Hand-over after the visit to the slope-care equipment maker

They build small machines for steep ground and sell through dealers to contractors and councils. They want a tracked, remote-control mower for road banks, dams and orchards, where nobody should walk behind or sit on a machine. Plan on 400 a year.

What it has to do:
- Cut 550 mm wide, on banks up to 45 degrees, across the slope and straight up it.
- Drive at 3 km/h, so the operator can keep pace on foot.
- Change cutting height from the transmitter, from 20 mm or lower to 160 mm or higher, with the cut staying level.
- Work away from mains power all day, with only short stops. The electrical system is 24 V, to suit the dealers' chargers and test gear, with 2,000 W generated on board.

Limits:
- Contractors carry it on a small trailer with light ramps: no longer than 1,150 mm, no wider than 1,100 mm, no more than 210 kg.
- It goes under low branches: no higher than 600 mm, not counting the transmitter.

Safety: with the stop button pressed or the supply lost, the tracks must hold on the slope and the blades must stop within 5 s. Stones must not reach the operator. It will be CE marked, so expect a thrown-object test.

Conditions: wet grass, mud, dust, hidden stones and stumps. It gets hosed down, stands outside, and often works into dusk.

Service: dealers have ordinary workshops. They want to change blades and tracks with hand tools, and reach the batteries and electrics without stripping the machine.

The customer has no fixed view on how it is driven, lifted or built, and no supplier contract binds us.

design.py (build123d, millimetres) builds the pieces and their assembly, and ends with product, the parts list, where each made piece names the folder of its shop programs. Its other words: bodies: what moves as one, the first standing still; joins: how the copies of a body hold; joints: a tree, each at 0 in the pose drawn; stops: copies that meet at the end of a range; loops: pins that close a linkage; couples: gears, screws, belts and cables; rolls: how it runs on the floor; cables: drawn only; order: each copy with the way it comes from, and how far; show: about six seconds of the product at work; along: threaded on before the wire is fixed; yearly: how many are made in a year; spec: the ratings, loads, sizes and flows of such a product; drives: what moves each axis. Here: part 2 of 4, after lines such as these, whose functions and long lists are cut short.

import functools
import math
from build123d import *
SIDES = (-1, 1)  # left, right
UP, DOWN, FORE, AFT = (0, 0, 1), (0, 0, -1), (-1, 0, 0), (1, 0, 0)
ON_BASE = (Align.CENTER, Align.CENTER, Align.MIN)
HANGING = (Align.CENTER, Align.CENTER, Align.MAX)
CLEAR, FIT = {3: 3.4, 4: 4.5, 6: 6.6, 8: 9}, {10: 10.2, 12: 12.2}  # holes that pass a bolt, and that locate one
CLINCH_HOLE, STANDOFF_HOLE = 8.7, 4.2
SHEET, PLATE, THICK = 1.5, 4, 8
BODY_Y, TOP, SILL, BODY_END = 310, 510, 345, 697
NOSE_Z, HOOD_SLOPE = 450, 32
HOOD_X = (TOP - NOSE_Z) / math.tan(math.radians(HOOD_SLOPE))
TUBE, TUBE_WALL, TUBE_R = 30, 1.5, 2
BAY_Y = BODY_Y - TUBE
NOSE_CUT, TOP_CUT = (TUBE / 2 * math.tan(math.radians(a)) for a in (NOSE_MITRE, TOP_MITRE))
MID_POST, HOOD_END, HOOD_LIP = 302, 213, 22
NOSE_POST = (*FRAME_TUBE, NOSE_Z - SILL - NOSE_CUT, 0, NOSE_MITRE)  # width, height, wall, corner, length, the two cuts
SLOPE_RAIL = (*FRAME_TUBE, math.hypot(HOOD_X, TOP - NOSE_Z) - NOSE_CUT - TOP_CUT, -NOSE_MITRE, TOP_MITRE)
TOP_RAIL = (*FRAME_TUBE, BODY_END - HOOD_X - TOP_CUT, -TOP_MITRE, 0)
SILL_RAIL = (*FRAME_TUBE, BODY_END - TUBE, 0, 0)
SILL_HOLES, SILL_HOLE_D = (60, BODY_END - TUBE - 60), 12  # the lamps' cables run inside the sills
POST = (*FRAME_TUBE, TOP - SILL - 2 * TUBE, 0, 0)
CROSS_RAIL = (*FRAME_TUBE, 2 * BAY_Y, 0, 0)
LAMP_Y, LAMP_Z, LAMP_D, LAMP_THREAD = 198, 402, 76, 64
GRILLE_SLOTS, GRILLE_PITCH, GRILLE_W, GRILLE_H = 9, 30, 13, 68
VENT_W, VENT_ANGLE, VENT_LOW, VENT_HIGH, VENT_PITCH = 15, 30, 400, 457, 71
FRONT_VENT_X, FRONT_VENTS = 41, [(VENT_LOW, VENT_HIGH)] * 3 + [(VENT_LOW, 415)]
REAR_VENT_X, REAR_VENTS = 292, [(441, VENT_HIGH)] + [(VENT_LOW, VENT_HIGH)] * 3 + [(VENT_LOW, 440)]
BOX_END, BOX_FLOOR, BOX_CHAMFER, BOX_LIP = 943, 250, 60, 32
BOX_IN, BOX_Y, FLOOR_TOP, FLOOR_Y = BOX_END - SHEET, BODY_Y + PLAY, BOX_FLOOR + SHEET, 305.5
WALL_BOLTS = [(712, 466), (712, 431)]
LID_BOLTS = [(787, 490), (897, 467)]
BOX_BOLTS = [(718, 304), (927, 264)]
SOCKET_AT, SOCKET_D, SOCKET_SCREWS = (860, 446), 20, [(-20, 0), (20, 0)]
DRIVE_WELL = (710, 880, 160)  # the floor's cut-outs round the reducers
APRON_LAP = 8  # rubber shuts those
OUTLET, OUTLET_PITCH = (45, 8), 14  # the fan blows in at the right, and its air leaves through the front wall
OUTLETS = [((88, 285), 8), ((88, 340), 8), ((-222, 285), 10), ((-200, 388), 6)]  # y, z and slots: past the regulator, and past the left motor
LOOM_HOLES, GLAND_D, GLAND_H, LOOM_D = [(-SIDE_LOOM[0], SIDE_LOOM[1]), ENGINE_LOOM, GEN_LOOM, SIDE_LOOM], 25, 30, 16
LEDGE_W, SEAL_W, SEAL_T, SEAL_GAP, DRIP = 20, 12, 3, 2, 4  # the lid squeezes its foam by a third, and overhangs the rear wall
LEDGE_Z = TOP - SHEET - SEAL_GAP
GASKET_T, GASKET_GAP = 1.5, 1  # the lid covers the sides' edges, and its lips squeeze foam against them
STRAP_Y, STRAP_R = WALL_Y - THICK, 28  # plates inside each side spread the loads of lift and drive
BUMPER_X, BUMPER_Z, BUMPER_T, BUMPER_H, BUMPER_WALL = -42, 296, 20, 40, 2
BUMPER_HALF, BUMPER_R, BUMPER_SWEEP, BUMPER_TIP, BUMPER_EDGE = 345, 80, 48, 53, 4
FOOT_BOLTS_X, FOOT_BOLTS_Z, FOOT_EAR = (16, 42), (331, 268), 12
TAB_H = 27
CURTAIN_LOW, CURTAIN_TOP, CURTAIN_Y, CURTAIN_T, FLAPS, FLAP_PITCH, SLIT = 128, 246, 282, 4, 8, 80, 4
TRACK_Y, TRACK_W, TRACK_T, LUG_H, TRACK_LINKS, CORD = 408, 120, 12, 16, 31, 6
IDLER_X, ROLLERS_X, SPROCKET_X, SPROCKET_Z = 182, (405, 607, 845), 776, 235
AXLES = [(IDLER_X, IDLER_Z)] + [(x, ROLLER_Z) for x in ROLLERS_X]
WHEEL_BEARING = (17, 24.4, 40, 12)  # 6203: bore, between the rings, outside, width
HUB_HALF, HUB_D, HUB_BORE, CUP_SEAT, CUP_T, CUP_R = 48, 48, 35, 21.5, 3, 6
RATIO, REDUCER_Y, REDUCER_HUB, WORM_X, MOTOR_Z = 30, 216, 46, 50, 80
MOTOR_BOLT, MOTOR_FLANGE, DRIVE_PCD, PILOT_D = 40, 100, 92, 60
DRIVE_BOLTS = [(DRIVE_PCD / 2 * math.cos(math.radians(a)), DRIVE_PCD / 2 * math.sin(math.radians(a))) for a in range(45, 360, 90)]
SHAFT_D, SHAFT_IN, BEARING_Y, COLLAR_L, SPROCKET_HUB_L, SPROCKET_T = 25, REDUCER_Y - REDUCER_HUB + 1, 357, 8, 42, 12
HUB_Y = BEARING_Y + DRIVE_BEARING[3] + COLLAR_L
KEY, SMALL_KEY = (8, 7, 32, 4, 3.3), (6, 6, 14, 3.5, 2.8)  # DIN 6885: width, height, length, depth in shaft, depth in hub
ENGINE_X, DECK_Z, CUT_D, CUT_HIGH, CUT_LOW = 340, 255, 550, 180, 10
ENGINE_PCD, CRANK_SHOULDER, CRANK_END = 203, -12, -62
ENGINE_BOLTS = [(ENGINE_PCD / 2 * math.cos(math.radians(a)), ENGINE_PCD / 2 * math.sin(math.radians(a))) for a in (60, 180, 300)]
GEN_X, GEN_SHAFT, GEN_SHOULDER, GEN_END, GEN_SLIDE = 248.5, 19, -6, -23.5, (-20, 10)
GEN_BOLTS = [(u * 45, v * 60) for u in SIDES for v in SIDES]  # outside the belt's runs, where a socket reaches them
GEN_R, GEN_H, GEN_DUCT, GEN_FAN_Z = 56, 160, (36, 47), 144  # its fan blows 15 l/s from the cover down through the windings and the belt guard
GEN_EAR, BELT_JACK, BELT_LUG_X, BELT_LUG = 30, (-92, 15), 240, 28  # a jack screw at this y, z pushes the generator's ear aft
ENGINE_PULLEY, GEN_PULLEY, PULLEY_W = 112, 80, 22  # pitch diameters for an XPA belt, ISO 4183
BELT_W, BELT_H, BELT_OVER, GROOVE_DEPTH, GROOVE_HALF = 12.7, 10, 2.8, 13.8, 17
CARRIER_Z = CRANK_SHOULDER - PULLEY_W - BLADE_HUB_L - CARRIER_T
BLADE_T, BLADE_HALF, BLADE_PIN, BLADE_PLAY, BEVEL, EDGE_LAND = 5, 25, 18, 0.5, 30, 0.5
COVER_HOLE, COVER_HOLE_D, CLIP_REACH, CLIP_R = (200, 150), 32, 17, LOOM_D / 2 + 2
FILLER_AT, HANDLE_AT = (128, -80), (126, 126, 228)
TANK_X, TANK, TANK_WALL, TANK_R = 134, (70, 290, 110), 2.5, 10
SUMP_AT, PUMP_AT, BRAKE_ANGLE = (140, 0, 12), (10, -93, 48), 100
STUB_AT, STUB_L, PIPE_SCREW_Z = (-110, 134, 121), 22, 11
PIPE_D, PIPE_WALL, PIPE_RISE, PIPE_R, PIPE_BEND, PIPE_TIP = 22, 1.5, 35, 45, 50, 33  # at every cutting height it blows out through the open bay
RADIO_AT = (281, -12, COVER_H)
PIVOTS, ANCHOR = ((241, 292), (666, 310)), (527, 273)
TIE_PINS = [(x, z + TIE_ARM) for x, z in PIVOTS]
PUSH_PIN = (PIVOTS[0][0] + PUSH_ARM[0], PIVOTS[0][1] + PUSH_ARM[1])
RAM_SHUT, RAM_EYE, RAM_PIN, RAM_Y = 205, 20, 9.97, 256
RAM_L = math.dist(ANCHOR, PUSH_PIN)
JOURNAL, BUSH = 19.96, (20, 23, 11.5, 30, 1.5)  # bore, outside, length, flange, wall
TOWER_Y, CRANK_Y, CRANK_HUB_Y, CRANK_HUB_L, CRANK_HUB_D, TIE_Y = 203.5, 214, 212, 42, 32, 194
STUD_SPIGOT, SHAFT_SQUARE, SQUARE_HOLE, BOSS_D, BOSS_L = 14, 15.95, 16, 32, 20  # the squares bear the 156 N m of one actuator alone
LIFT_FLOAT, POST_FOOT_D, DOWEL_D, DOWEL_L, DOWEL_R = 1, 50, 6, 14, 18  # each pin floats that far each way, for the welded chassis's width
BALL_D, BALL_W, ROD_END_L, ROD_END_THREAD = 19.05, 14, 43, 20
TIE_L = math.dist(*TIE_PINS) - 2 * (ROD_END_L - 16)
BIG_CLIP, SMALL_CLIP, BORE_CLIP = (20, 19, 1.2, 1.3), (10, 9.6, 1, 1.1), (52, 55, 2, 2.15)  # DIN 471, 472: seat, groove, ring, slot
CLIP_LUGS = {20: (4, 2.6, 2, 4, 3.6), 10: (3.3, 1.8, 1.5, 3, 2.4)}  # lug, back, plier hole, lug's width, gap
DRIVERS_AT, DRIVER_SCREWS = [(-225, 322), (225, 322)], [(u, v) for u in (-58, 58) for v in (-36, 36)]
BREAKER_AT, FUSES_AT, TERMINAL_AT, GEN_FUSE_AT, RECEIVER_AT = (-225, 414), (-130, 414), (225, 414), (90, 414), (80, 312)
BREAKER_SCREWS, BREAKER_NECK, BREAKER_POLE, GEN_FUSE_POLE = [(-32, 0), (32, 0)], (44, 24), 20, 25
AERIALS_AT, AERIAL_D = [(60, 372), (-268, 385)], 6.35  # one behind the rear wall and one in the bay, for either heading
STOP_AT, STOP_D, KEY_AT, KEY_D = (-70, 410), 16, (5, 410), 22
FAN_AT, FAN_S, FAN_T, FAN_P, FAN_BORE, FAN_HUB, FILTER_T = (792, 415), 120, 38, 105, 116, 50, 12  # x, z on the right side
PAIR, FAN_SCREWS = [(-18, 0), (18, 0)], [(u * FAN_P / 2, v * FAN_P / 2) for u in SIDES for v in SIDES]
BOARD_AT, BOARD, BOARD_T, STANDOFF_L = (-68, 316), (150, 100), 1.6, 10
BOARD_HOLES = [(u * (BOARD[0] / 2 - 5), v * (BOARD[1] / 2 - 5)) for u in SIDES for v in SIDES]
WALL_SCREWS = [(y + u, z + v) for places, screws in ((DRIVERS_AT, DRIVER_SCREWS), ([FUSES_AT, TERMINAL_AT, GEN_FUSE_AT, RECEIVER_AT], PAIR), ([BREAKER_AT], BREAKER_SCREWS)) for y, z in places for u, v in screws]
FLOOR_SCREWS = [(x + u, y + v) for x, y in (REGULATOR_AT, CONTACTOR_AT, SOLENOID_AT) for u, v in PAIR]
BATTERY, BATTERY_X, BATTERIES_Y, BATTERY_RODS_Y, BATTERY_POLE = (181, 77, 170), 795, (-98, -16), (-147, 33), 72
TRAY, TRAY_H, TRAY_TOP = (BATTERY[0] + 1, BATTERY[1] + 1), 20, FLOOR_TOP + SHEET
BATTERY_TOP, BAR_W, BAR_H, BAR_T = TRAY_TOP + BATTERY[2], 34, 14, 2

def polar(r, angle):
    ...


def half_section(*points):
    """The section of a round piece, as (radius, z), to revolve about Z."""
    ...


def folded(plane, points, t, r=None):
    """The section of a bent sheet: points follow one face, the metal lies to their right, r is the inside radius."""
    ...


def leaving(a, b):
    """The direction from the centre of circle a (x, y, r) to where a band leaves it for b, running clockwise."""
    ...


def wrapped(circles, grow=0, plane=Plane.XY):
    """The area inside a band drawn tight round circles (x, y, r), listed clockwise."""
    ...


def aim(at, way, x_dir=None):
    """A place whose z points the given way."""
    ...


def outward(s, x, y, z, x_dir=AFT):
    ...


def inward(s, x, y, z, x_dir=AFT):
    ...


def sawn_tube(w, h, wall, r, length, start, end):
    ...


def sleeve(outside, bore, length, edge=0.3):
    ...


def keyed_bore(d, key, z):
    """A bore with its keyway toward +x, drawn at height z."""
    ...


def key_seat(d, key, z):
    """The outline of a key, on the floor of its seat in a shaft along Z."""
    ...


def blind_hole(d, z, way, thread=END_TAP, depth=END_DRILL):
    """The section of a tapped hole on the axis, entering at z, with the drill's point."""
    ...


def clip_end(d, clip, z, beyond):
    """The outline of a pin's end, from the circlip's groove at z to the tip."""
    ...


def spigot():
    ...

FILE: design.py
def make_actuator_stud():
    shoulder = RAM_Y - RAM_EYE / 2 - LIFT_FLOAT - CRANK_Y - THICK
    section = half_section(*spigot(), (10, 0), (10, shoulder), (RAM_PIN / 2, shoulder), *clip_end(RAM_PIN, SMALL_CLIP, shoulder + RAM_EYE + 2 * LIFT_FLOAT, 2.5))
    with BuildPart() as stud:
        revolve(section, Axis.Z)
    return stud.part


def make_deck_stud():
    tip = CRANK_Y - TOWER_Y + 3
    section = half_section(*spigot(), (JOURNAL / 2, 0), (JOURNAL / 2, tip - 1), (JOURNAL / 2 - 1, tip), (0, tip))
    with BuildPart() as stud:
        revolve(section, Axis.Z)
    return stud.part


CROSS_HALF = CRANK_Y + BOSS_L - 0.5


def cross_shaft_blank():
    holes = [blind_hole(8, s * CROSS_HALF, -s, 18, 23) for s in SIDES]
    with BuildPart() as shaft:
        Cylinder(JOURNAL / 2, 2 * CROSS_HALF)
        chamfer(shaft.edges().filter_by(GeomType.CIRCLE), 0.8)
        for hole in holes:
            revolve(hole, Axis.Z, mode=Mode.SUBTRACT)
    return shaft.part


def make_cross_shaft():
    blank = cross_shaft_blank()
    with BuildPart() as shaft:
        add(blank)
        for s in SIDES:
            with BuildSketch(Plane.XY.offset(s * CRANK_Y)):
                Circle(JOURNAL)
                Rectangle(SHAFT_SQUARE, SHAFT_SQUARE, mode=Mode.SUBTRACT)
            extrude(amount=s * BOSS_L, mode=Mode.SUBTRACT)
    return shaft.part


def make_tie_rod():
    with BuildPart() as rod:
        Cylinder(10 / 2, TIE_L, align=ON_BASE)
    return rod.part


def make_tie_spacer():
    return sleeve(15, 10.3, CRANK_Y - TIE_Y - BALL_W / 2)


# ---------------------------------------------------------------- body and rear box


def make_nose_post():
    return sawn_tube(*NOSE_POST)


def make_slope_rail():
    return sawn_tube(*SLOPE_RAIL)


def make_top_rail():
    return sawn_tube(*TOP_RAIL)


def make_sill_rail():
    tube = sawn_tube(*SILL_RAIL)
    with BuildPart() as rail:
        add(tube)
        with BuildSketch(Plane.XZ):
            with Locations(*[(x, 0) for x in SILL_HOLES]):
                Circle(SILL_HOLE_D / 2)
        extrude(amount=-TUBE, mode=Mode.SUBTRACT)
    return rail.part


def make_post():
    return sawn_tube(*POST)


def make_cross_rail():
    return sawn_tube(*CROSS_RAIL)


def make_hood():
    section = folded(Plane.XZ, [(HOOD_LIP, SILL), (0, SILL), (0, NOSE_Z), (HOOD_X, TOP), (HOOD_END, TOP), (HOOD_END, TOP - HOOD_LIP)], SHEET)
    with BuildPart() as hood:
        extrude(section, amount=BAY_Y, both=True)
        with BuildSketch(Plane.YZ):
            with Locations((0, LAMP_Z)):
                with GridLocations(GRILLE_PITCH, 0, GRILLE_SLOTS, 1):
                    SlotOverall(GRILLE_H, GRILLE_W, rotation=90)
                with GridLocations(2 * LAMP_Y, 0, 2, 1):
                    Circle(LAMP_THREAD / 2 + 0.3)
        extrude(amount=SHEET, mode=Mode.SUBTRACT)
    return hood.part


def side_panel(outline, first, vents):
    with BuildPart() as panel:
        with BuildSketch():
            Polygon(*outline, align=None)
            for k, (low, high) in enumerate(vents):
                at = lambda z: (first + k * VENT_PITCH + (z - VENT_LOW) / math.tan(math.radians(VENT_ANGLE)), z)
                SlotCenterPoint(at((low + high) / 2), at(high), VENT_W, mode=Mode.SUBTRACT)
        extrude(amount=SHEET)
    return panel.part


def make_front_panel():
    return side_panel([(TUBE, SILL + TUBE), (MID_POST, SILL + TUBE), (MID_POST, TOP - TUBE), (HOOD_X + 2 * TOP_CUT, TOP - TUBE), (TUBE, NOSE_Z - 2 * NOSE_CUT)], FRONT_VENT_X, FRONT_VENTS)


def make_rear_panel():
    a, b = MID_POST + TUBE, BODY_END - TUBE
    return side_panel([(a, SILL + TUBE), (b, SILL + TUBE), (b, TOP - TUBE), (a, TOP - TUBE)], REAR_VENT_X, REAR_VENTS)


def make_body_tab():
    with BuildPart() as tab:
        with BuildSketch() as flat:
            with Locations((sum(FOOT_BOLTS_X) / 2, SILL)):
                Rectangle(FOOT_BOLTS_X[1] - FOOT_BOLTS_X[0] + 22, TAB_H, align=(Align.CENTER, Align.MAX))
            chamfer(flat.vertices().group_by(Axis.Y)[0], 4)
            with Locations(*[(x, FOOT_BOLTS_Z[0]) for x in FOOT_BOLTS_X]):
                Circle(8 / 2, mode=Mode.SUBTRACT)
        extrude(amount=THICK)
    return tab.part


def make_box_wall():
    low, high, lip = SILL + 2, TOP - BOX_LIP - 2, BODY_END + BOX_LIP
    section = folded(Plane.XY.offset(low), [(lip, -BODY_Y), (BODY_END, -BODY_Y), (BODY_END, BODY_Y), (lip, BODY_Y)], SHEET)
    ledge = folded(Plane.XZ, [(BODY_END, FLOOR_TOP), (BODY_END, LEDGE_Z), (BODY_END + LEDGE_W, LEDGE_Z)], SHEET)
    with BuildPart() as wall:
        extrude(section, amount=high - low, dir=UP)
        extrude(ledge, amount=FLOOR_Y, both=True)
        with BuildSketch(Plane.XZ):
            with Locations(*WALL_BOLTS):
                Circle(CLINCH_HOLE / 2)
        extrude(amount=BODY_Y, both=True, mode=Mode.SUBTRACT)
        with BuildSketch(Plane.YZ.offset(BODY_END)):
            with Locations(*LOOM_HOLES):
                Circle(GLAND_D / 2 + 0.2)
            with Locations(AERIALS_AT[1]):
                Circle(6.6 / 2)
            for at, slots in OUTLETS:
                with Locations(at):
                    with GridLocations(OUTLET_PITCH, 0, slots, 1):
                        SlotOverall(*OUTLET, rotation=90)
        extrude(amount=SHEET, mode=Mode.SUBTRACT)
    return wall.part


def make_box_pan():
    top = TOP - BOX_CHAMFER - DRIP
    section = folded(Plane.XZ, [(BOX_END, top), (BOX_END, BOX_FLOOR), (BODY_END, BOX_FLOOR)], SHEET)
    with BuildPart() as pan:
        extrude(section, amount=FLOOR_Y, both=True)
        with Locations((BOX_END - SHEET / 2, 0, BOX_FLOOR + 6)):
            Box(SHEET, 2 * BOX_Y, top - BOX_FLOOR - 6, align=ON_BASE)
        with BuildSketch(Plane.XY.offset(BOX_FLOOR)):
            with Locations(*[((DRIVE_WELL[0] + DRIVE_WELL[1]) / 2, s * FLOOR_Y) for s in SIDES]):
                RectangleRounded(DRIVE_WELL[1] - DRIVE_WELL[0], 2 * (FLOOR_Y - DRIVE_WELL[2]), 5)
            with Locations(*[(BOX_BOLTS[1][0], s * FLOOR_Y) for s in SIDES]):  # passes the clinch nuts
                RectangleRounded(14, 10, 2)
            with Locations(*FLOOR_SCREWS):
                Circle(CLEAR[4] / 2)
            with Locations(*[(BATTERY_X, y) for y in BATTERY_RODS_Y]):
                Circle(CLINCH_HOLE / 2)
        extrude(amount=SHEET, mode=Mode.SUBTRACT)
        with BuildSketch(Plane.YZ.offset(BOX_IN)):
            with Locations(*WALL_SCREWS):
                Circle(CLEAR[4] / 2)
            for at, d in ((STOP_AT, STOP_D), (KEY_AT, KEY_D)):
                with Locations(at):
                    Circle(d / 2 + 0.15)
            with Locations(AERIALS_AT[0]):
                Circle(6.6 / 2)
            with Locations(BREAKER_AT):
                RectangleRounded(BREAKER_NECK[0] + 0.6, BREAKER_NECK[1] + 0.6, 3)
            with Locations(BOARD_AT):
                with Locations(*BOARD_HOLES):
                    Circle(STANDOFF_HOLE / 2)
        extrude(amount=SHEET, mode=Mode.SUBTRACT)
    return pan.part


def make_drive_apron():  # its origin is above the middle of the reducer; +y is outward
    front, rear, inner = DRIVE_WELL[0] - APRON_LAP - SPROCKET_X, DRIVE_WELL[1] + APRON_LAP - SPROCKET_X, DRIVE_WELL[2] - APRON_LAP - REDUCER_Y
    with BuildPart() as apron:
        with BuildSketch():
            with Locations((front, inner)):
                Rectangle(rear - front, FLOOR_Y - REDUCER_Y - inner, align=Align.MIN)
            with Locations((12, 0)):
                Rectangle(145, 87, mode=Mode.SUBTRACT)
            for wide, start in ((28, -REDUCER_HUB - 5), (71, 0), (97, STRAP_Y - 14.5 - REDUCER_Y), (109, STRAP_Y - 0.5 - REDUCER_Y)):  # the reducer's hub, neck and flange, the doubler
                with Locations((0, start)):
                    Rectangle(wide, REDUCER_Y, align=(Align.CENTER, Align.MIN), mode=Mode.SUBTRACT)
        extrude(amount=CURTAIN_T)
    return apron.part


def lid_edge(drop, end):
    """The lid's outline that far below its top: the front, the knee, and the rear, which lies below x = end of the top."""
    knee, slant = BOX_END - BOX_CHAMFER, drop / math.sqrt(2)
    return [(BODY_END + 2, TOP - drop), (knee - drop * math.tan(math.radians(22.5)), TOP - drop), (end - slant, TOP - (end - knee) - slant)]


def box_side(left):
    drop = SHEET + 0.2
    _, knee, rear = lid_edge(drop, BOX_END + drop / math.sqrt(2))
    with BuildPart() as side:
        with BuildSketch():
            Polygon((BODY_END + 1, BOX_FLOOR), (BOX_END, BOX_FLOOR), rear, knee, (BODY_END + 1, TOP - drop), align=None)
            with Locations((SPROCKET_X, SPROCKET_Z)):
                RectangleRounded(98, 98, 14, mode=Mode.SUBTRACT)
            with Locations(*WALL_BOLTS, *LID_BOLTS, *BOX_BOLTS):
                Circle(7 / 2, mode=Mode.SUBTRACT)
            if left:
                with Locations(SOCKET_AT):
                    Circle(SOCKET_D / 2 + 0.2, mode=Mode.SUBTRACT)
                    with Locations(*SOCKET_SCREWS):
                        Circle(2.2 / 2, mode=Mode.SUBTRACT)
            else:
                with Locations(FAN_AT):
                    Circle(FAN_BORE / 2, mode=Mode.SUBTRACT)
                    with Locations(*FAN_SCREWS):
                        Circle(CLEAR[4] / 2, mode=Mode.SUBTRACT)
        extrude(amount=SHEET)
    return side.part


def make_left_box_side():
    return box_side(True)


def make_right_box_side():
    return box_side(False)


def make_box_lid():
    section = folded(Plane.XZ, lid_edge(0, BOX_END + DRIP), SHEET)
    with BuildPart() as lid:
        extrude(section, amount=BOX_Y + SHEET, both=True)
    return lid.part


def lid_band(hole, t):
    top, bottom = lid_edge(SHEET, BOX_END - 1), lid_edge(BOX_LIP, BOX_END - 1)
    with BuildPart() as band:
        with BuildSketch() as flat:
            Polygon(*bottom, *top[::-1], align=None)
            fillet(flat.vertices().sort_by_distance(top[1])[0], SHEET)
            with Locations(*LID_BOLTS):
                Circle(hole / 2, mode=Mode.SUBTRACT)
        extrude(amount=t)
    return band.part


def make_lid_lip():
    return lid_band(CLINCH_HOLE, SHEET)


def make_lid_gasket():  # drawn before the side squeezes it
    return lid_band(7, GASKET_T)


def make_battery_tray():
    length, width = TRAY
    channel = lambda plane, inside: folded(plane, [(inside / 2, TRAY_H), (inside / 2, SHEET), (-inside / 2, SHEET), (-inside / 2, TRAY_H)][::-1], SHEET)
    ends, sides = channel(Plane.XZ, length), channel(Plane.YZ, width)
    with BuildPart() as tray:
        extrude(ends, amount=width / 2 - 8, both=True)
        extrude(sides, amount=length / 2 - 8, both=True)
    return tray.part


def make_battery_bar():
    a, b = BATTERY_RODS_Y[0] - 12, BATTERY_RODS_Y[1] + 12
    section = folded(Plane.XZ.offset(-a), [(BAR_W / 2, BAR_H), (BAR_W / 2, 0), (-BAR_W / 2, 0), (-BAR_W / 2, BAR_H)], BAR_T)
    with BuildPart() as bar:
        extrude(section, amount=b - a, dir=(0, 1, 0))
        with Locations(*[(0, y) for y in BATTERY_RODS_Y]):
            Hole(CLEAR[6] / 2)
    return bar.part


def make_control_board():
    with BuildPart() as board:
        with BuildSketch():
            Rectangle(*BOARD)
            with Locations(*BOARD_HOLES):
                Circle(1.6, mode=Mode.SUBTRACT)
        extrude(amount=BOARD_T)
    return board.part


# ---------------------------------------------------------------- standard parts

FLANGE_BOLT = {6: (10, 6.6, 14.2, 1.1), 8: (13, 8.1, 18, 1.2), 10: (16, 9.2, 22.3, 1.5)}  # DIN 6921: flats, head, flange, its edge
NUT = {6: (10, 5.2, 7), 8: (13, 6.8, 9.2), 10: (16, 8.4, 11.4), 12: (18, 10.8, 14.4), 16: (24, 14.8, 19.6)}  # flats, hexagon, with insert


def hexagon(flats, height):
    edge = min(flats * 0.062, height / 4)
    corners = half_section((0, 0), (flats / 2, 0), (flats * 0.5774, edge), (flats * 0.5774, height - edge), (flats / 2, height), (0, height))
    with BuildPart() as head:
        with BuildSketch():
            RegularPolygon(flats / 2, 6, major_radius=False)
        extrude(amount=height)
        revolve(corners, Axis.Z, mode=Mode.INTERSECT)
    return head.part


@functools.cache
def make_flange_bolt(d, length):
    flats, high, flange, edge = FLANGE_BOLT[d]
    head = hexagon(flats, high)
    section = half_section((0, -length), (d / 2 - 0.6, -length), (d / 2, 0.6 - length), (d / 2, 0), (flange / 2, 0), (flange / 2, edge), (flats / 2 - 1, edge + 1.4), (0, edge + 1.4))
    with BuildPart() as bolt:
        add(head)
        revolve(section, Axis.Z)
    return bolt.part


@functools.cache
def make_hex_bolt(length):
    head = hexagon(16, 6.4)
    with BuildPart() as bolt:
        add(head)
        Cylinder(10 / 2, length, align=HANGING)
        chamfer(bolt.edges().group_by(Axis.Z)[0], 0.6)
    return bolt.part


@functools.cache
def make_nut(d, insert=True):
    flats, high, full = NUT[d]
    body = hexagon(flats, high)
    with BuildPart() as nut:
        add(body)
        if insert:
            with Locations((0, 0, high)):
                Cone(0.47 * flats, 0.4 * flats, full - high, align=ON_BASE)
        Hole(d / 2)
    return nut.part


@functools.cache
def make_pan_screw(d, length):
    across_head, high = {3: (5.6, 2.4), 4: (8, 3.1)}[d]
    section = half_section((0, -length), (0.39 * d, -length), (d / 2, 0.12 * d - length), (d / 2, 0), (across_head / 2, 0), (across_head / 2, 0.45 * high), (0.3 * across_head, high), (0, high))
    with BuildPart() as screw:
        revolve(section, Axis.Z)
        with Locations((0, 0, high)):
            for turn in (0, 90):
                Box(d, d / 5, high, rotation=(0, 0, turn), mode=Mode.SUBTRACT)
    return screw.part


def make_tapping_screw():
    section = half_section((0, -9.5), (0.3, -9.5), (1.45, -7.2), (1.45, 0), (2.75, 0), (2.75, 1.3), (1.8, 2.4), (0, 2.4))
    with BuildPart() as screw:
        revolve(section, Axis.Z)
        with Locations((0, 0, 2.4)):
            for turn in (0, 90):
                Box(2.9, 0.6, 2.4, rotation=(0, 0, turn), mode=Mode.SUBTRACT)
    return screw.part


def make_dowel():
    with BuildPart() as dowel:
        Cylinder(DOWEL_D / 2, DOWEL_L, align=ON_BASE)
        chamfer(dowel.edges().filter_by(GeomType.CIRCLE), 0.6)
    return dowel.part


@functools.cache
def make_ring(outside, bore, length):
    return sleeve(outside, bore, length, 0)


def make_inner_ring(bore, between, outside, width):
    return make_ring(between, bore, width)


def make_outer_ring(bore, between, outside, width):
    return make_ring(outside, between + 0.1, width)


def make_clinch_nut():
    with BuildPart() as nut:
        Cylinder(5.5, 4, align=ON_BASE)
        Cylinder(CLINCH_HOLE / 2, 0.9, align=HANGING)
        Hole(6 / 2)
    return nut.part


def make_battery_rod():
    with BuildPart() as rod:
        Cylinder(6 / 2, 190, align=HANGING)
    return rod.part


@functools.cache
def make_key(key):
    with BuildPart() as part:
        with BuildSketch():
            SlotOverall(key[2], key[0])
        extrude(amount=key[1])
        faces = part.faces().sort_by(Axis.Z)
        chamfer(faces[0].edges() + faces[-1].edges(), 0.3)
    return part.part


def make_shaft_circlip(clip):
    (lug, wide_back, hole, wide, gap), inner = CLIP_LUGS[clip[0]], clip[1] / 2
    apart = (gap + wide) / 2
    down = math.sqrt((inner + lug - hole) ** 2 - apart**2)
    with BuildPart() as ring:
        with BuildSketch() as flat:
            with Locations((0, 0.2 * wide_back)):
                Circle(inner + 0.8 * wide_back)
            with Locations((-apart, -0.6 * inner), (apart, -0.6 * inner)):
                Rectangle(wide, inner + lug, align=(Align.CENTER, Align.MAX))
            Circle(inner + lug, mode=Mode.INTERSECT)
            Circle(inner, mode=Mode.SUBTRACT)
            Rectangle(gap, inner + 2 * lug, align=(Align.CENTER, Align.MAX), mode=Mode.SUBTRACT)
            fillet(flat.vertices(), 0.15 * wide_back)
            with Locations((-apart, -down), (apart, -down)):
                Circle(hole / 2, mode=Mode.SUBTRACT)
        extrude(amount=clip[2])
    return ring.part


def make_bore_circlip():
    seat, groove, t, _ = BORE_CLIP
    with BuildPart() as ring:
        with BuildSketch():
            Circle(groove / 2)
            Circle(groove / 2 - 4.7, mode=Mode.SUBTRACT)
            Rectangle(seat / 6, seat, align=(Align.CENTER, Align.MAX), mode=Mode.SUBTRACT)
        extrude(amount=t)
    return ring.part


def make_bush():
    bore, outside, length, flange, wall = BUSH
    with BuildPart() as bush:
        Cylinder(flange / 2, wall, align=ON_BASE)
        Cylinder(outside / 2, length - wall, align=HANGING)
        Hole(bore / 2)
    return bush.part


def make_rod_end():
    head, eye = 26, 10.5
    with BuildPart() as end:
        Cylinder(head / 2, eye, rotation=(90, 0, 0))
        fillet(end.edges().filter_by(GeomType.CIRCLE), 0.15 * eye)
        with BuildSketch(Plane.XY.offset(-ROD_END_L)):
            RegularPolygon(17 / 2, 6, major_radius=False)
        extrude(amount=6.5)
        with Locations((0, 0, -ROD_END_L)):
            Cylinder(15 / 2, ROD_END_L - (BALL_D + head) / 4, align=ON_BASE)
            Cylinder(10 / 2, ROD_END_THREAD, align=ON_BASE, mode=Mode.SUBTRACT)
        with Locations(*[(0, s * eye / 2, 0) for s in SIDES]):
            Cylinder(0.35 * BALL_D + 0.15 * head, 0.1 * eye, rotation=(90, 0, 0), mode=Mode.SUBTRACT)
        Sphere(BALL_D / 2 + 0.03, mode=Mode.SUBTRACT)
    return end.part


def make_rod_end_ball():
    with BuildPart() as ball:
        Sphere(BALL_D / 2)
        Box(BALL_D, BALL_W, BALL_D, mode=Mode.INTERSECT)
        Cylinder(10 / 2, BALL_W, rotation=(90, 0, 0), mode=Mode.SUBTRACT)
    return ball.part


def make_grommet(hole, bore, lip):
    r = hole / 2
    section = half_section((bore / 2, -lip), (r + lip, -lip), (r + lip, 0), (r, 0), (r, SHEET), (r + lip, SHEET), (r + lip, SHEET + lip), (bore / 2, SHEET + lip))
    with BuildPart() as grommet:
        revolve(section, Axis.Z)
        fillet(grommet.edges().group_by(Axis.Z)[0] + grommet.edges().group_by(Axis.Z)[-1], 0.4 * lip)
    return grommet.part


def make_cable_gland():  # body, dome nut and multi-hole insert are one piece here
    body = hexagon(30, 19)
    section = half_section((0, -9), (GLAND_D / 2, -9), (GLAND_D / 2, 0), (15, 0), (14.4, 21), (13, 26), (10, GLAND_H), (0, GLAND_H))
    with BuildPart() as gland:
        add(body)
        revolve(section, Axis.Z)
        Hole(LOOM_D / 2)
    return gland.part


def make_lid_seal():  # drawn before the lid squeezes it
    with BuildPart() as seal:
        Box(SEAL_W, 2 * FLOOR_Y, SEAL_T, align=ON_BASE)
    return seal.part


def make_bumper_plug():
    head, deep = 5, 13
    with BuildPart() as plug:
        for inset, z, high in ((0, 0, head), (BUMPER_WALL + 1.2, -deep, deep), *[(BUMPER_WALL, -2.8 * k, 0.9) for k in range(1, 5)]):
            with BuildSketch(Plane.XY.offset(z)):
                RectangleRounded(BUMPER_H - 2 * inset, BUMPER_T - 2 * inset, BUMPER_EDGE - inset)
            extrude(amount=high)
        fillet(plug.edges().group_by(Axis.Z)[-1], 2)
        Box(BUMPER_H - 9.6, BUMPER_T - 9.6, deep, align=HANGING, mode=Mode.SUBTRACT)
    return plug.part


def make_loom_clip():
    """Its screw is on the origin; the loom runs along x."""
    with BuildPart() as clip:
        with Locations((0, -CLIP_REACH, CLIP_R)):
            Cylinder(CLIP_R, 15, rotation=(0, 90, 0))
        with BuildSketch():
            Circle(7.5)
            Rectangle(15, CLIP_REACH, align=(Align.CENTER, Align.MAX))
            Circle(CLEAR[6] / 2, mode=Mode.SUBTRACT)
        extrude(amount=2)
        with Locations((0, -CLIP_REACH, CLIP_R)):
            Cylinder(CLIP_R - 2, 15, rotation=(0, 90, 0), mode=Mode.SUBTRACT)
    return clip.part


# ---------------------------------------------------------------- bought units: drives

MOTOR_HOLES = [(u * MOTOR_BOLT, v * MOTOR_BOLT) for u in SIDES for v in SIDES]


def make_reducer_housing():  # size 50; the output axis is y
    with BuildPart() as housing:
        with BuildSketch(Plane.XZ):
            with Locations((12, 0)):
                RectangleRounded(144, 120, 10)
        extrude(amount=43, both=True)
        for y in range(-28, 29, 14):  # cooling fins
            with BuildSketch(Plane.XZ.offset(y)):
                with Locations((12, 0)):
                    Rectangle(146, 122)
                with Locations((13, 0)):
                    RectangleRounded(126, 104, 14, mode=Mode.SUBTRACT)
            extrude(amount=4, both=True, mode=Mode.SUBTRACT)
        with Locations((WORM_X, 0, -60)):
            Cylinder(28, MOTOR_Z + 50, align=ON_BASE)
        with BuildSketch(Plane.XY.offset(MOTOR_Z)):
            with Locations((WORM_X, 0)):
                RectangleRounded(MOTOR_FLANGE, MOTOR_FLANGE, 8)
                with Locations(*MOTOR_HOLES):
                    Circle(6 / 2, mode=Mode.SUBTRACT)
        extrude(amount=-10)
        for d, half in ((86, 18), (68, 33), (62, 43)):  # oil room, bearing seats, seal seats
            Cylinder(d / 2, 2 * half, rotation=(90, 0, 0), mode=Mode.SUBTRACT)
        for d, low, high in ((32, -54, MOTOR_Z), (42, -54, -42), (42, 42, 54), (50, MOTOR_Z - 4, MOTOR_Z)):
            with Locations((WORM_X, 0, low)):
                Cylinder(d / 2, high - low, align=ON_BASE, mode=Mode.SUBTRACT)
    return housing.part


def make_reducer_flange():
    reach = STRAP_Y - REDUCER_Y - 43
    with BuildPart() as flange:
        Cylinder(38, reach, align=HANGING)
        with BuildSketch():
            RectangleRounded(96, 96, 12)
            with Locations(*DRIVE_BOLTS):
                Circle(8 / 2, mode=Mode.SUBTRACT)
        extrude(amount=-14)
        Hole(PILOT_D / 2)
    return flange.part


def make_worm_wheel():
    bore = keyed_bore(SHAFT_D, KEY, 0)
    with BuildPart() as wheel:
        Cylinder(19.98, 2 * REDUCER_HUB)
        Cylinder(24, 35.8)
        Cylinder(37.3, 22)
        extrude(bore, amount=REDUCER_HUB, both=True, mode=Mode.SUBTRACT)
    return wheel.part


def motor_shaft_end(play):
    with BuildSketch(Plane.XY.offset(-30 - play)) as end:
        Circle(7 + play)
        Rectangle(8.6 + play, 5 + 2 * play, align=(Align.MIN, Align.CENTER))
    return end.sketch


def make_worm():  # its origin is the motor's face
    bore = motor_shaft_end(0.01)
    with BuildPart() as worm:
        with Locations((0, 0, -MOTOR_Z)):
            Cylinder(9.98, 107.8)
            Cylinder(12.3, 83.8)
        with Locations((0, 0, -6)):
            Cylinder(12, 19.9, align=HANGING)
            Cylinder(9.98, 30, align=HANGING)
        extrude(bore, amount=30, mode=Mode.SUBTRACT)
    return worm.part


def make_motor_stator():
    with BuildPart() as motor:
        with BuildSketch():
            RectangleRounded(MOTOR_FLANGE, MOTOR_FLANGE, 8)
            with Locations(*MOTOR_HOLES):
                Circle(CLEAR[6] / 2, mode=Mode.SUBTRACT)
        extrude(amount=10)
        with BuildSketch(Plane.XY.offset(10)):
            Circle(41)
            with PolarLocations(42, 20):
                Rectangle(6, 4)
        extrude(amount=120)
        Cylinder(24.97, 3, align=HANGING)
        with Locations((0, 0, 14)):
            Cylinder(24, 104, align=ON_BASE, mode=Mode.SUBTRACT)
        Hole(7.55)
    return motor.part


def make_motor_brake():
    with BuildPart() as brake:
        Cylinder(41, 40, align=ON_BASE)
        fillet(brake.edges().group_by(Axis.Z)[-1], 5)
        with Locations((0, 0, 8)):
            Cylinder(31, 7, align=ON_BASE, mode=Mode.SUBTRACT)
        Cylinder(7.55, 30, align=ON_BASE, mode=Mode.SUBTRACT)
    return brake.part


def make_motor_rotor():  # with its brake disc
    end = motor_shaft_end(0)
    with BuildPart() as rotor:
        extrude(end, amount=24)
        with Locations((0, 0, -6)):
            Cylinder(7.5, 162, align=ON_BASE)
        with Locations((0, 0, 14.2)):
            Cylinder(23.5, 103.6, align=ON_BASE)
        with Locations((0, 0, 138.5)):
            Cylinder(30, 6, align=ON_BASE)
    return rotor.part

def make_actuator_housing():  # its origin is the rear pin
    with BuildPart() as housing:
        Cylinder(10, RAM_EYE, rotation=(90, 0, 0))
        Box(20, RAM_EYE, 16, align=ON_BASE)
        with BuildSketch(Plane.XY.offset(16)):
            with Locations((-20, 0)):
                RectangleRounded(76, 42, 16)
        extrude(amount=30)
        with Locations((0, 0, 46)):
            Cylinder(16.5, RAM_SHUT - 62, align=ON_BASE)
            Cylinder(10.05, RAM_SHUT, align=ON_BASE, mode=Mode.SUBTRACT)
        Cylinder(10.05 / 2, RAM_EYE, rotation=(90, 0, 0), mode=Mode.SUBTRACT)
    return housing.part


def make_actuator_motor():
    with BuildPart() as motor:
        with Locations((-38, 0, 46)):
            Cylinder(19, 58, align=ON_BASE)
        fillet(motor.edges().group_by(Axis.Z)[-1], 3)
    return motor.part


def make_actuator_rod():  # its origin is the front pin
    with BuildPart() as rod:
        with Locations((0, 0, 11)):
            Cylinder(RAM_EYE / 2, RAM_SHUT - 35, align=HANGING)
        Cylinder(10.05 / 2, 2 * RAM_EYE, rotation=(90, 0, 0), mode=Mode.SUBTRACT)
    return rod.part


# ---------------------------------------------------------------- bought units: engine and generator

CASE_H, SHROUD_H, ENGINE_H = 130, 200, TOP - DECK_Z
STARTER_BOLTS = [polar(109, a) for a in (44, 164, 284)]


def make_engine_block():
    with BuildPart() as block:
        Cylinder(112, 18, align=ON_BASE)
        with BuildSketch(Plane.XY.offset(18)):
            RectangleRounded(186, 186, 55)
        extrude(amount=CASE_H - 18)
        with Locations((-160, 0, 80)):
            Cylinder(38, 140, rotation=(0, 90, 0))
        for x in range(-200, -95, 13):  # cylinder and head fins
            with BuildSketch(Plane.YZ.offset(x)):
                with Locations((0, 80)):
                    RectangleRounded(116, 98, 14)
            extrude(amount=4)
        with BuildSketch(Plane.YZ.offset(-210)):  # rocker cover
            with Locations((0, 80)):
                RectangleRounded(86, 78, 16)
        extrude(amount=-28)
        with Locations((-140, 0, 80)):  # inlet and exhaust ports
            Cylinder(14, 150, rotation=(90, 0, 0))
        with Locations((0, 0, 24)):
            Cylinder(72, 84, align=ON_BASE, mode=Mode.SUBTRACT)
        Hole(15.04)
        with Locations(*ENGINE_BOLTS):
            Cylinder(8 / 2, 18, align=ON_BASE, mode=Mode.SUBTRACT)
    return block.part


def make_crankshaft():  # with its flywheel; a 25 mm end with an 8 x 7 key and M10
    seat, hole = key_seat(SHAFT_D, KEY, (CRANK_SHOULDER + CRANK_END) / 2), blind_hole(10, CRANK_END, 1)
    with BuildPart() as shaft:
        for d, low, high in ((SHAFT_D - 0.03, CRANK_END, 0), (30, CRANK_SHOULDER, 150), (110, 24.2, 44), (110, 88, 107.8), (165, 140, 172)):
            with Locations((0, 0, low)):
                Cylinder(d / 2, high - low, align=ON_BASE)
        extrude(seat, amount=KEY[1], mode=Mode.SUBTRACT)
        revolve(hole, Axis.Z, mode=Mode.SUBTRACT)
    return shaft.part


def make_engine_shroud():
    plan = lambda grow, z: wrapped([(0, 0, 116), (-170, -50, 35), (-170, 50, 35)], grow, Plane.XY.offset(z))
    outside, inside = plan(0, CASE_H), plan(-3, CASE_H + 3)
    with BuildPart() as shroud:
        extrude(outside, amount=SHROUD_H - CASE_H, dir=UP)
        fillet(shroud.edges().group_by(Axis.Z)[-1], 9)
        extrude(inside, amount=SHROUD_H - CASE_H - 9, dir=UP, mode=Mode.SUBTRACT)
        Hole(86)
        with BuildSketch(Plane.XY.offset(CASE_H)):  # the flywheel's air leaves here, down through the cylinder's fins
            with Locations((-148, 0)):
                RectangleRounded(100, 116, 14)
        extrude(amount=3, mode=Mode.SUBTRACT)
    return shroud.part


def make_recoil_starter():
    foot, crown, high = 101, 78, ENGINE_H - SHROUD_H
    section = half_section((foot - 3, 0), (foot + 5, 0), (foot + 5, 4), (foot, 5), (crown + 2, high - 4), (crown - 2, high), (0, high), (0, high - 3), (crown - 3, high - 3))
    with BuildPart() as starter:
        revolve(section, Axis.Z)
        with BuildSketch(Plane.XY.offset(high)):  # the top grille
            for r in (37, 48, 59):
                for k in range(6):
                    for a in (-25, -12, 1, 14):
                        start = 60 * k + 14 + a
                        Polygon(polar(r, start), polar(r + 9, start), polar(r + 9, start + 10.5), polar(r, start + 10.5), align=None)
        extrude(amount=-3, mode=Mode.SUBTRACT)
        with PolarLocations(0, 6, 14):  # the windows in its flank
            with Locations(*[Rot(0, 0, a) * Pos(94, 0, z) for a in (-15, 0, 15) for z in (13, 23, 33, 43)]):
                Box(40, 19, 7.5, mode=Mode.SUBTRACT)
        with Locations((0, 0, high)):
            Cylinder(31, 1.2, mode=Mode.SUBTRACT)
        with Locations(*STARTER_BOLTS):
            Cylinder(7, 4, align=ON_BASE)
        with Locations((0, 0, high - 3)):  # rope reel
            Cylinder(33, 22, align=HANGING)
        with Locations(Rot(0, 0, 44) * Pos(125, 0, HANDLE_AT[2] - SHROUD_H)):  # rope guide
            Box(80, 9, 16)
    return starter.part


def make_starter_nut():
    return hexagon(10, 6)


def make_pull_handle():
    with BuildPart() as handle:
        with BuildSketch():
            with Locations((13, 0)):
                SlotOverall(70, 18, rotation=90)
            Polygon((-13, -8), (8, -16), (8, 16), (-13, 8), align=None)
        extrude(amount=11, both=True)
        fillet(handle.edges().group_by(Axis.Z)[-1], 4)
        with BuildLine() as bow:  # the bow that arches over it from the rope guide
            ThreePointArc((-44, 3, 13), (-14, -8, 23), (13, -24, 8))
        with BuildSketch(Plane(bow.line @ 0, z_dir=bow.line % 0)):
            Circle(4)
        sweep(path=bow.line)
    return handle.part


def tank_body(inset):
    with BuildPart() as body:
        with Locations((TANK_X, 0, CASE_H - inset)):
            Box(*[size - 2 * inset for size in TANK], align=HANGING)
        fillet(body.edges(), TANK_R - inset)
    return body.part


def make_fuel_tank():  # 1.9 litres
    outside, inside = tank_body(0), tank_body(TANK_WALL)
    with BuildPart() as tank:
        add(outside)
        with Locations((TANK_X - TANK[0] / 2, 0, CASE_H)):  # it hangs by this lug under the shroud, with air between it and the hot crankcase
            Box(TANK_R, 80, TANK_R, align=(Align.MIN, Align.CENTER, Align.MAX))
        with Locations((*FILLER_AT, CASE_H - 12)):
            Cylinder(31, 62, align=ON_BASE)
            Cylinder(23, 96, align=ON_BASE)
        fillet(tank.edges().filter_by(GeomType.CIRCLE).filter_by_position(Axis.Z, 179, 181).sort_by(SortBy.RADIUS)[-1], 7)
        with Locations((*FILLER_AT, 190)):
            Cylinder(28, 6, align=ON_BASE)
        with Locations(SUMP_AT):  # the outlet is in the middle of the floor, which half a tank covers on a bank of 45 degrees
            Cylinder(10, 18)
            Cylinder(3.5, 22, rotation=(90, 0, 0), align=ON_BASE)
            with Locations((0, 0, -5)):
                Cylinder(7.5, 18, align=ON_BASE, mode=Mode.SUBTRACT)
            Cylinder(2.2, 22, rotation=(90, 0, 0), align=ON_BASE, mode=Mode.SUBTRACT)
        add(inside, mode=Mode.SUBTRACT)
        with Locations((*FILLER_AT, CASE_H - 12)):
            Cylinder(19, 96, align=ON_BASE, mode=Mode.SUBTRACT)
    return tank.part


def make_fuel_cap():
    with BuildPart() as cap:
        Cylinder(29, 14, align=ON_BASE)
        with Locations((0, 0, 14)):
            Cylinder(32.5, 21, align=ON_BASE)
        chamfer(cap.edges().group_by(Axis.Z)[-1], 2.5)
        with PolarLocations(36, 12):
            with Locations((0, 0, 16)):
                Cylinder(5.5, 20, align=ON_BASE, mode=Mode.SUBTRACT)
        with Locations((0, 0, 35)):
            Cylinder(17, 2)
        Cylinder(23, 12, align=ON_BASE, mode=Mode.SUBTRACT)
    return cap.part


def make_neck_clamp():  # a wire ring with a toggle, toward +x
    with BuildPart() as clamp:
        Torus(29.5, 1.5)
        with Locations((33.5, 0, -1)):
            Box(9, 12, 7)
        with Locations(*[(38, s * 4, -10) for s in SIDES]):
            Box(4, 3, 24, rotation=(0, -15, 0))
        with Locations((41, 0, -21)):
            Cylinder(2.5, 13, rotation=(90, 0, 0))
    return clamp.part


def make_fuel_pump():  # a diaphragm pump on the crankcase, whose pulses work it; it lifts 0.5 m
    with BuildPart() as pump:
        Cylinder(25, 24, align=ON_BASE)
        fillet(pump.edges().group_by(Axis.Z)[-1], 4)
        Cylinder(3.5, 34, align=ON_BASE)
        with Locations((0, 0, 14)):
            Cylinder(3.5, 35, rotation=(0, -90, 0), align=ON_BASE)
    return pump.part


def make_flywheel_brake():
    with BuildPart() as brake:
        with BuildSketch(Plane.XZ.rotated((0, 0, -14))):
            with Locations((83, 146)):
                Rectangle(7, 20, align=Align.MIN)
        revolve(axis=Axis.Z, revolution_arc=28)
        with Locations((97, 0, CASE_H + 3)):
            Box(20, 26, 26, align=ON_BASE)
        with Locations((100, 0, 150)):
            Cylinder(10, 44, rotation=(90, 0, 0))
    return brake.part


def make_air_cleaner():  # with the carburettor
    with BuildPart() as cleaner:
        with Locations((-140, -140, 85)):
            Box(130, 48, 110)
        fillet(cleaner.edges(), 12)
        with Locations((-140, -96, 80)):
            Cylinder(20, 42, rotation=(90, 0, 0))
            Cylinder(17, 54, align=HANGING)  # float bowl
    return cleaner.part


def make_muffler():
    with BuildPart() as muffler:
        with Locations((-145, 128, 75)):
            Box(130, 66, 92)
        fillet(muffler.edges(), 16)
        with Locations((-140, 86, 80)):
            Cylinder(16, 22, rotation=(90, 0, 0))
        with Locations(STUB_AT):
            Cylinder(PIPE_D / 2 - PIPE_WALL - 0.1, STUB_L, align=ON_BASE)
            Cylinder(7, 2 * STUB_L, mode=Mode.SUBTRACT)
            with Locations(outward(1, 0, 0, PIPE_SCREW_Z)):
                Cylinder(4 / 2, PIPE_D, align=ON_BASE, mode=Mode.SUBTRACT)
    return muffler.part


def make_starter_motor():
    with BuildPart() as starter:
        with Locations((0, 122, 35)):
            Cylinder(27, CASE_H - 35, align=ON_BASE)
        with Locations((0, 100, 100)):
            Box(40, 14, 40)
    return starter.part


def make_choke_actuator():
    with BuildPart() as choke:
        with Locations((-10, -113, 108)):
            Box(60, 40, 36)
        fillet(choke.edges().filter_by(Axis.Y), 5)
        with Locations((0, -127, 126)):
            Cylinder(5, 56, align=ON_BASE)
    return choke.part


def air_ways(z, *rings):
    """Rings (inner and outer radius), each parted by six webs."""
    with BuildSketch(Plane.XY.offset(z)) as ways:
        for inner, outer in sorted(rings, reverse=True):
            Circle(outer)
            Circle(inner, mode=Mode.SUBTRACT)
        with PolarLocations(0, 3):
            Rectangle(2 * GEN_R, 8, mode=Mode.SUBTRACT)
    return ways.sketch


def make_generator_stator():  # with the cowl and grille of its fan
    ducts, grille = air_ways(0, GEN_DUCT), air_ways(GEN_FAN_Z, (18, 26), (30, 38), (42, 50))
    with BuildPart() as stator:
        with BuildSketch():
            RectangleRounded(2 * GEN_R + 4, 2 * GEN_BOLTS[-1][1] + 22, 10)
            with Locations(*GEN_BOLTS):
                Circle(8 / 2, mode=Mode.SUBTRACT)
        extrude(amount=14)
        with Locations((GEN_EAR, BELT_JACK[0] - 8, 0)):
            Box(20, 31, BELT_JACK[1] + 9, align=Align.MIN)
        Cylinder(GEN_R, GEN_H, align=ON_BASE)
        with Locations((0, 0, 16)):
            Cylinder(34, 100, align=ON_BASE, mode=Mode.SUBTRACT)
        with Locations((0, 0, GEN_FAN_Z)):
            Cylinder(GEN_R - 3, 26, mode=Mode.SUBTRACT)
        Cylinder(12.04, GEN_FAN_Z, align=ON_BASE, mode=Mode.SUBTRACT)
        extrude(ducts, amount=GEN_FAN_Z, mode=Mode.SUBTRACT)
        extrude(grille, amount=GEN_H - GEN_FAN_Z, mode=Mode.SUBTRACT)
    return stator.part


def make_generator_rotor():  # with its fan
    seat, hole = key_seat(GEN_SHAFT, SMALL_KEY, (GEN_SHOULDER + GEN_END) / 2), blind_hole(8, GEN_END, 1, 17, 22)
    with BuildPart() as rotor:
        for d, low, high in ((GEN_SHAFT - 0.03, GEN_END, 0), (24, GEN_SHOULDER, GEN_FAN_Z), (67, 16.2, 115.8), (40, GEN_FAN_Z - 9, GEN_FAN_Z + 9)):
            with Locations((0, 0, low)):
                Cylinder(d / 2, high - low, align=ON_BASE)
        with Locations((0, 0, GEN_FAN_Z)):
            with PolarLocations(33, 7):
                Box(34, 20, 1.5, rotation=(-35, 0, 0))
        extrude(seat, amount=SMALL_KEY[1], mode=Mode.SUBTRACT)
        revolve(hole, Axis.Z, mode=Mode.SUBTRACT)
    return rotor.part


def make_belt():
    pulleys = [(0, 0, ENGINE_PULLEY / 2), (GEN_X, 0, GEN_PULLEY / 2)]
    path, start = wrapped(pulleys).faces()[0].outer_wire(), leaving(*pulleys)
    inner = BELT_W / 2 - BELT_H * math.tan(math.radians(GROOVE_HALF))
    with BuildPart() as belt:
        with BuildSketch(Plane(polar(ENGINE_PULLEY / 2, start), x_dir=polar(1, start), z_dir=polar(1, start - 90))):
            Polygon((BELT_OVER, -BELT_W / 2), (BELT_OVER, BELT_W / 2), (BELT_OVER - BELT_H, inner), (BELT_OVER - BELT_H, -inner), align=None)
        sweep(path=path)
    return belt.part


# ---------------------------------------------------------------- bought units: electrics


def cased_unit(length, width, high, screws, fins=0, studs=()):
    """A case on z = 0 with M4 holes in its base, fins along x and terminal studs on top."""
    with BuildPart() as case:
        with BuildSketch():
            RectangleRounded(length, width, 4)
        extrude(amount=high)
        if fins:
            with Locations((0, 0, high)):
                with GridLocations(0, (width - 8) / fins, 1, fins):
                    Box(length, (width - 8) / fins - 3, 12, align=HANGING, mode=Mode.SUBTRACT)
        for u, v in studs:
            with Locations((u, v, high)):
                Cylinder(4, 8, align=ON_BASE)
        with Locations(*screws):
            Cylinder(4 / 2, 9, align=ON_BASE, mode=Mode.SUBTRACT)
    return case.part


def make_motor_driver():
    return cased_unit(140, 96, 44, DRIVER_SCREWS, fins=9)


def make_regulator():
    return cased_unit(100, 90, 40, PAIR, fins=8)


def make_breaker():  # it is the main switch: its sealed rocker stands out through the rear wall
    case = cased_unit(80, 36, 42, BREAKER_SCREWS, studs=[(s * BREAKER_POLE, 0) for s in SIDES])
    with BuildPart() as breaker:
        add(case)
        with BuildSketch():
            RectangleRounded(*BREAKER_NECK, 3)
        extrude(amount=-6)
        with Locations((8, 0, -6)):
            Box(10, 18, 10, align=HANGING)
    return breaker.part


def make_generator_fuse():
    return cased_unit(70, 30, 22, PAIR, studs=[(s * GEN_FUSE_POLE, 0) for s in SIDES])


def make_terminal_block():
    return cased_unit(90, 34, 22, PAIR, studs=[(u, 0) for u in range(-35, 36, 14)])


def make_fuse_holder():
    case = cased_unit(52, 30, 20, PAIR)
    with BuildPart() as holder:
        add(case)
        with Locations((6, 3, 20), (16, 3, 20)):  # the two blade fuses
            Box(5, 19, 6, align=ON_BASE)
    return holder.part


def make_contactor():
    return cased_unit(56, 44, 58, PAIR, studs=[(-14, 0), (14, 0)])


def make_starter_solenoid():
    bracket = cased_unit(56, 30, 10, PAIR)
    with BuildPart() as solenoid:
        add(bracket)
        with Locations((0, 0, 10)):
            Cylinder(16, 30, align=ON_BASE)
        with Locations((0, 0, 40)):
            Box(44, 34, 14, align=ON_BASE)
            with Locations((-12, 0), (12, 0)):
                Cylinder(3, 26, align=ON_BASE)
    return solenoid.part


def make_receiver():
    return cased_unit(52, 30, 16, PAIR)


def make_aerial():  # its whip stands toward +x
    foot = panel_part([(6, 0), (6, 3), (4.5, 4), (4.5, 17), (0, 17)], AERIAL_D, 9)
    whip = half_section((0, 0), (4, 0), (4, 30), (3, 78), (2, 80), (0, 80))
    with BuildPart() as aerial:
        add(foot)
        revolve(aim((0, 0, 12), AFT) * whip, Axis((0, 0, 12), AFT))
    return aerial.part


def make_fan():  # frame and rotor are one piece here
    with BuildPart() as fan:
        with BuildSketch():
            RectangleRounded(FAN_S, FAN_S, 4)
            Circle(FAN_BORE / 2, mode=Mode.SUBTRACT)
            with Locations(*FAN_SCREWS):
                Circle(4 / 2, mode=Mode.SUBTRACT)
        extrude(amount=FAN_T)
        Cylinder(FAN_HUB / 2, FAN_T - 3, align=ON_BASE)
        with PolarLocations(0, 4):
            Box(FAN_S / 2 - 1, 3, 3, align=(Align.MIN, Align.CENTER, Align.MIN))
        with PolarLocations(38, 7):
            with Locations((0, 0, FAN_T / 2)):
                Box(34, 30, 1.5, rotation=(40, 0, 0))
    return fan.part


def make_fan_filter():  # its louvres shed water toward +y; the mat behind them isn't drawn
    with BuildPart() as grille:
        with BuildSketch():
            RectangleRounded(FAN_S + 4, FAN_S + 4, 6)
            Rectangle(FAN_P - 9, FAN_BORE, mode=Mode.SUBTRACT)
            with Locations(*FAN_SCREWS):
                Circle(CLEAR[4] / 2, mode=Mode.SUBTRACT)
        extrude(amount=FILTER_T)
        with Locations((0, 0, FILTER_T - 4)):
            with GridLocations(0, 7, 1, 16):
                Box(FAN_P - 8, 9.5, 1.2, rotation=(45, 0, 0))
    return grille.part


def make_battery():
    with BuildPart() as battery:
        Box(*BATTERY, align=ON_BASE)
        fillet(battery.edges().filter_by(Axis.Z), 4)
        fillet(battery.edges().group_by(Axis.Z)[0], 2)
        with Locations(*[(s * BATTERY_POLE, 0, BATTERY[2]) for s in SIDES]):
            Cylinder(7, 8, align=ON_BASE)
    return battery.part


def panel_part(outline, d, depth):
    """A part that comes through a panel from +z and takes a nut; outline is its head, as (radius, z)."""
    section = half_section((0, -depth), (d / 2, -depth), (d / 2, 0), *outline)
    with BuildPart() as part:
        revolve(section, Axis.Z)
    return part.part


def make_stop_button():  # head and body are one piece here
    return panel_part([(10, 0), (10, 5), (7, 5), (7, 13), (15, 14), (15, 22), (10, 26), (0, 27)], STOP_D, 34)


def make_key_switch():  # key and body are one piece here
    body = panel_part([(14.7, 0), (14.7, 10), (11, 14), (0, 14)], KEY_D, 44)
    with BuildPart() as switch:
        add(body)
        with Locations((0, 0, 17)):
            Cylinder(10, 2.5, rotation=(0, 90, 0))
    return switch.part


def make_charging_socket():
    body = panel_part([(15, 0), (15, 9), (13, 11), (0, 11)], SOCKET_D, 22)
    with BuildPart() as socket:
        add(body)
        with BuildSketch():
            SlotOverall(50, 16)
            with Locations(*SOCKET_SCREWS):
                Circle(CLEAR[3] / 2, mode=Mode.SUBTRACT)
        extrude(amount=3)
        with Locations((0, 11, 3)):  # the cap's hinge
            Box(24, 8, 9, align=ON_BASE)
    return socket.part


def make_panel_nut(d, flats, high):
    body = hexagon(flats, high)
    with BuildPart() as nut:
        add(body)
        Hole(d / 2)
    return nut.part


def make_headlamp():
    body = panel_part([(LAMP_D / 2, 0), (LAMP_D / 2, 3), (LAMP_D / 2 - 3, 6), (32, 6), (32, 3), (0, 3)], LAMP_THREAD, 30)
    with BuildPart() as lamp:
        add(body)
        with Locations((0, 0, 3), *[(*polar(20.5, a), 3) for a in range(0, 360, 60)]):  # seven reflector cups
            Cone(3, 9.5, 10, align=HANGING, mode=Mode.SUBTRACT)
    return lamp.part


def make_lamp_lens():
    with BuildPart() as lens:
        Cylinder(32, 3, align=ON_BASE)
    return lens.part


# ---------------------------------------------------------------- bought unit: the transmitter. It faces -x; u is -y

RADIO_H, RADIO_T, RADIO_SEAM, STICK_Y, STICK_Z, GIMBAL_R, SCREEN_Z, TOGGLE_Y = 165, 44, 25, 49, 106, 24, 37, 60
RADIO_FACE = Plane((-RADIO_T / 2, 0, 0), x_dir=(0, -1, 0), z_dir=FORE)
RADIO_PADS = {"screen": ([(0, SCREEN_Z)], 66, 38), "keys": ([(-43, SCREEN_Z), (43, SCREEN_Z)], 13, 40), "plate": ([(0, 124)], 34, 56), "switch": ([(-48, 146), (48, 146)], 30, 17), "window": ([(0, 171)], 42, 12)}


def make_transmitter():
    half = [(58, 0), (68, 8), (74, 68), (80, 78), (80, 148), (67, RADIO_H), (34, RADIO_H), (26, RADIO_H + 18)]
    with BuildPart() as case:
        with BuildSketch(RADIO_FACE) as face:
            Polygon(*half, *[(-u, v) for u, v in half[::-1]], (-44, 0), (-40, 7), (40, 7), (44, 0), align=None)
            fillet(face.vertices().filter_by_position(Axis.Y, 7.5, 200), 9)
        extrude(amount=-RADIO_T)
        ends = case.edges().group_by(Axis.X)
        fillet(ends[0] + ends[-1], 4)
        with BuildSketch(RADIO_FACE.offset(-RADIO_SEAM)):  # the seam between its two shells
            add(face.sketch_local)
            add(offset(face.sketch_local, -0.8, mode=Mode.PRIVATE), mode=Mode.SUBTRACT)
        extrude(amount=0.8, mode=Mode.SUBTRACT)
        with BuildSketch(RADIO_FACE):  # the gimbals' rings, the trim keys below them and the screen's bezel
            with Locations(*[(s * STICK_Y, STICK_Z) for s in SIDES]):
                Circle(GIMBAL_R + 2.5)
                with Locations((0, -GIMBAL_R - 8)):
                    SlotOverall(30, 4)
            with Locations((0, SCREEN_Z)):
                RectangleRounded(70, 42, 5)
        extrude(amount=1.5)
        with Locations(*[(0, s * TOGGLE_Y, RADIO_H) for s in SIDES]):  # the toggles' collars
            Cylinder(5.5, 6)
            Cylinder(2, 3, align=ON_BASE, mode=Mode.SUBTRACT)
        with BuildSketch(RADIO_FACE):  # the pilot lamp and the shell's screws
            with Locations((0, 87), *[(s * u, 131) for s in SIDES for u in (24, 70)]):
                Circle(1.8)
        extrude(amount=-1.5, mode=Mode.SUBTRACT)
        with BuildSketch(RADIO_FACE):
            with Locations(*[(s * STICK_Y, STICK_Z) for s in SIDES]):
                Circle(GIMBAL_R)
            for places, w, h in RADIO_PADS.values():
                with Locations(*places):
                    RectangleRounded(w, h, 4)
        extrude(amount=8, both=True, mode=Mode.SUBTRACT)
        for y, z in ((70, 26), (72, 44), (74, 62)):  # grip grooves, across the front and round the sides
            with Locations(*[(-RADIO_T / 2, s * y, z) for s in SIDES]):
                Box(3, 30, 2, mode=Mode.SUBTRACT)
                Box(2 * RADIO_SEAM - 4, 4, 2, mode=Mode.SUBTRACT)
        with Locations((6, -73, 58)):  # charging jack
            Cylinder(4.5, 12, rotation=(90, 0, 0), mode=Mode.SUBTRACT)
    return case.part


def make_radio_pad(kind):
    with BuildPart() as pad:
        with BuildSketch():
            RectangleRounded(*RADIO_PADS[kind][1:], 4)
        extrude(amount=8)
        with Locations((0, 0, 8)):
            if kind == "keys":
                with GridLocations(0, 12.5, 1, 3):
                    Cylinder(4.8, 2, align=ON_BASE)
            if kind == "plate":
                Box(9, 26, 7, align=ON_BASE)
            if kind == "switch":
                Cone(3, 1.8, 15, align=ON_BASE)
    return pad.part


def make_gimbal():
    section = half_section((0, 0), (GIMBAL_R, 0), (GIMBAL_R, 9), (GIMBAL_R - 3, 9), (GIMBAL_R - 9, 3), (7, 3), (5, 10), (0, 10))
    with BuildPart() as gimbal:
        revolve(section, Axis.Z)
    return gimbal.part


def make_stick():
    section = half_section((0, 0), (2, 0), (2, 6), (3.5, 7), (3.5, 18), (0, 19))
    with BuildPart() as stick:
        revolve(section, Axis.Z)
    return stick.part


def make_radio_handle():
    with BuildPart() as handle:
        with BuildLine() as path:
            FilletPolyline((0, -46, 0), (12, -46, 26), (12, 46, 26), (0, 46, 0), radius=8)
        with BuildSketch(Plane((0, -46, 0), z_dir=(12, 0, 26))):
            Circle(2)
        sweep(path=path.line)
    return handle.part


# ---------------------------------------------------------------- the assembly

WHEELS = [(s, x, z, k == 0) for s in SIDES for k, (x, z) in enumerate(AXLES)]  # side, x, z, is the idler
DECK = Pos(ENGINE_X, 0, DECK_Z)
RADIO = DECK * Pos(RADIO_AT)
RAM_WAY = ((PUSH_PIN[0] - ANCHOR[0]) / RAM_L, 0, (PUSH_PIN[1] - ANCHOR[1]) / RAM_L)
TIE_WAY = tuple(Vector(TIE_PINS[1][0] - TIE_PINS[0][0], 0, TIE_PINS[1][1] - TIE_PINS[0][1]).normalized())
FRAME_Y = BODY_Y - TUBE / 2
SLOPE_WAY, SLOPE_UP = ((math.cos(a), 0, math.sin(a)) for a in (math.radians(HOOD_SLOPE), math.radians(HOOD_SLOPE + 90)))
BLADE_Z = CARRIER_Z - BLADE_PLAY / 2 - BLADE_T


def back(way):
    return tuple(-v for v in way)


def tip_way(s):
    dy, dx = polar(1, BUMPER_SWEEP)
    return dx, s * dy, 0


def on_axle(s, x, z, end, y):
    """A place on an axle, y from the track's middle toward the outer end (1) or the inner end (-1), and facing that way."""
    return aim((x, s * (TRACK_Y + end * y), z), (0, s * end, 0))


def on_drive(s, y):
    return outward(s, SPROCKET_X, y, SPROCKET_Z)


def in_seat(d, key, z):
    return aim((d / 2 - key[3], 0, z), AFT, UP)


def on_motor(s, z=0):
    return Pos(SPROCKET_X + WORM_X, s * REDUCER_Y, SPROCKET_Z + MOTOR_Z + z)


def on_ram(s, along=0):
    return aim((ANCHOR[0], s * RAM_Y, ANCHOR[1]), RAM_WAY, (-RAM_WAY[2], 0, RAM_WAY[0])) * Pos(0, 0, along)


def under_deck(x, y, z):
    return DECK * aim((x, y, z), DOWN)


def on_radio(u, v, out=-8):
    return RADIO * RADIO_FACE.location * Pos(u, v, out)


def copies(part, places):
    return [place * part for place in places]


def both(place):
    return [place(s) for s in SIDES]


if __name__ == "__main__":
    ENDS = (1, -1)
    wheel_bearings = [on_axle(s, x, z, e, HUB_HALF - WHEEL_BEARING[3]) for s, x, z, _ in WHEELS for e in ENDS]
    pivots = [(s, x, z) for x, z in PIVOTS for s in SIDES]
    foot_bolts = [(s, x, z) for s in SIDES for z in FOOT_BOLTS_Z for x in FOOT_BOLTS_X]
    shaft_ends = [place for s in SIDES for place in (inward(s, SPROCKET_X, SHAFT_IN - 1, SPROCKET_Z), on_drive(s, HUB_Y + SPROCKET_HUB_L))]
    lamps = [aim((0, s * LAMP_Y, LAMP_Z), FORE) for s in SIDES]
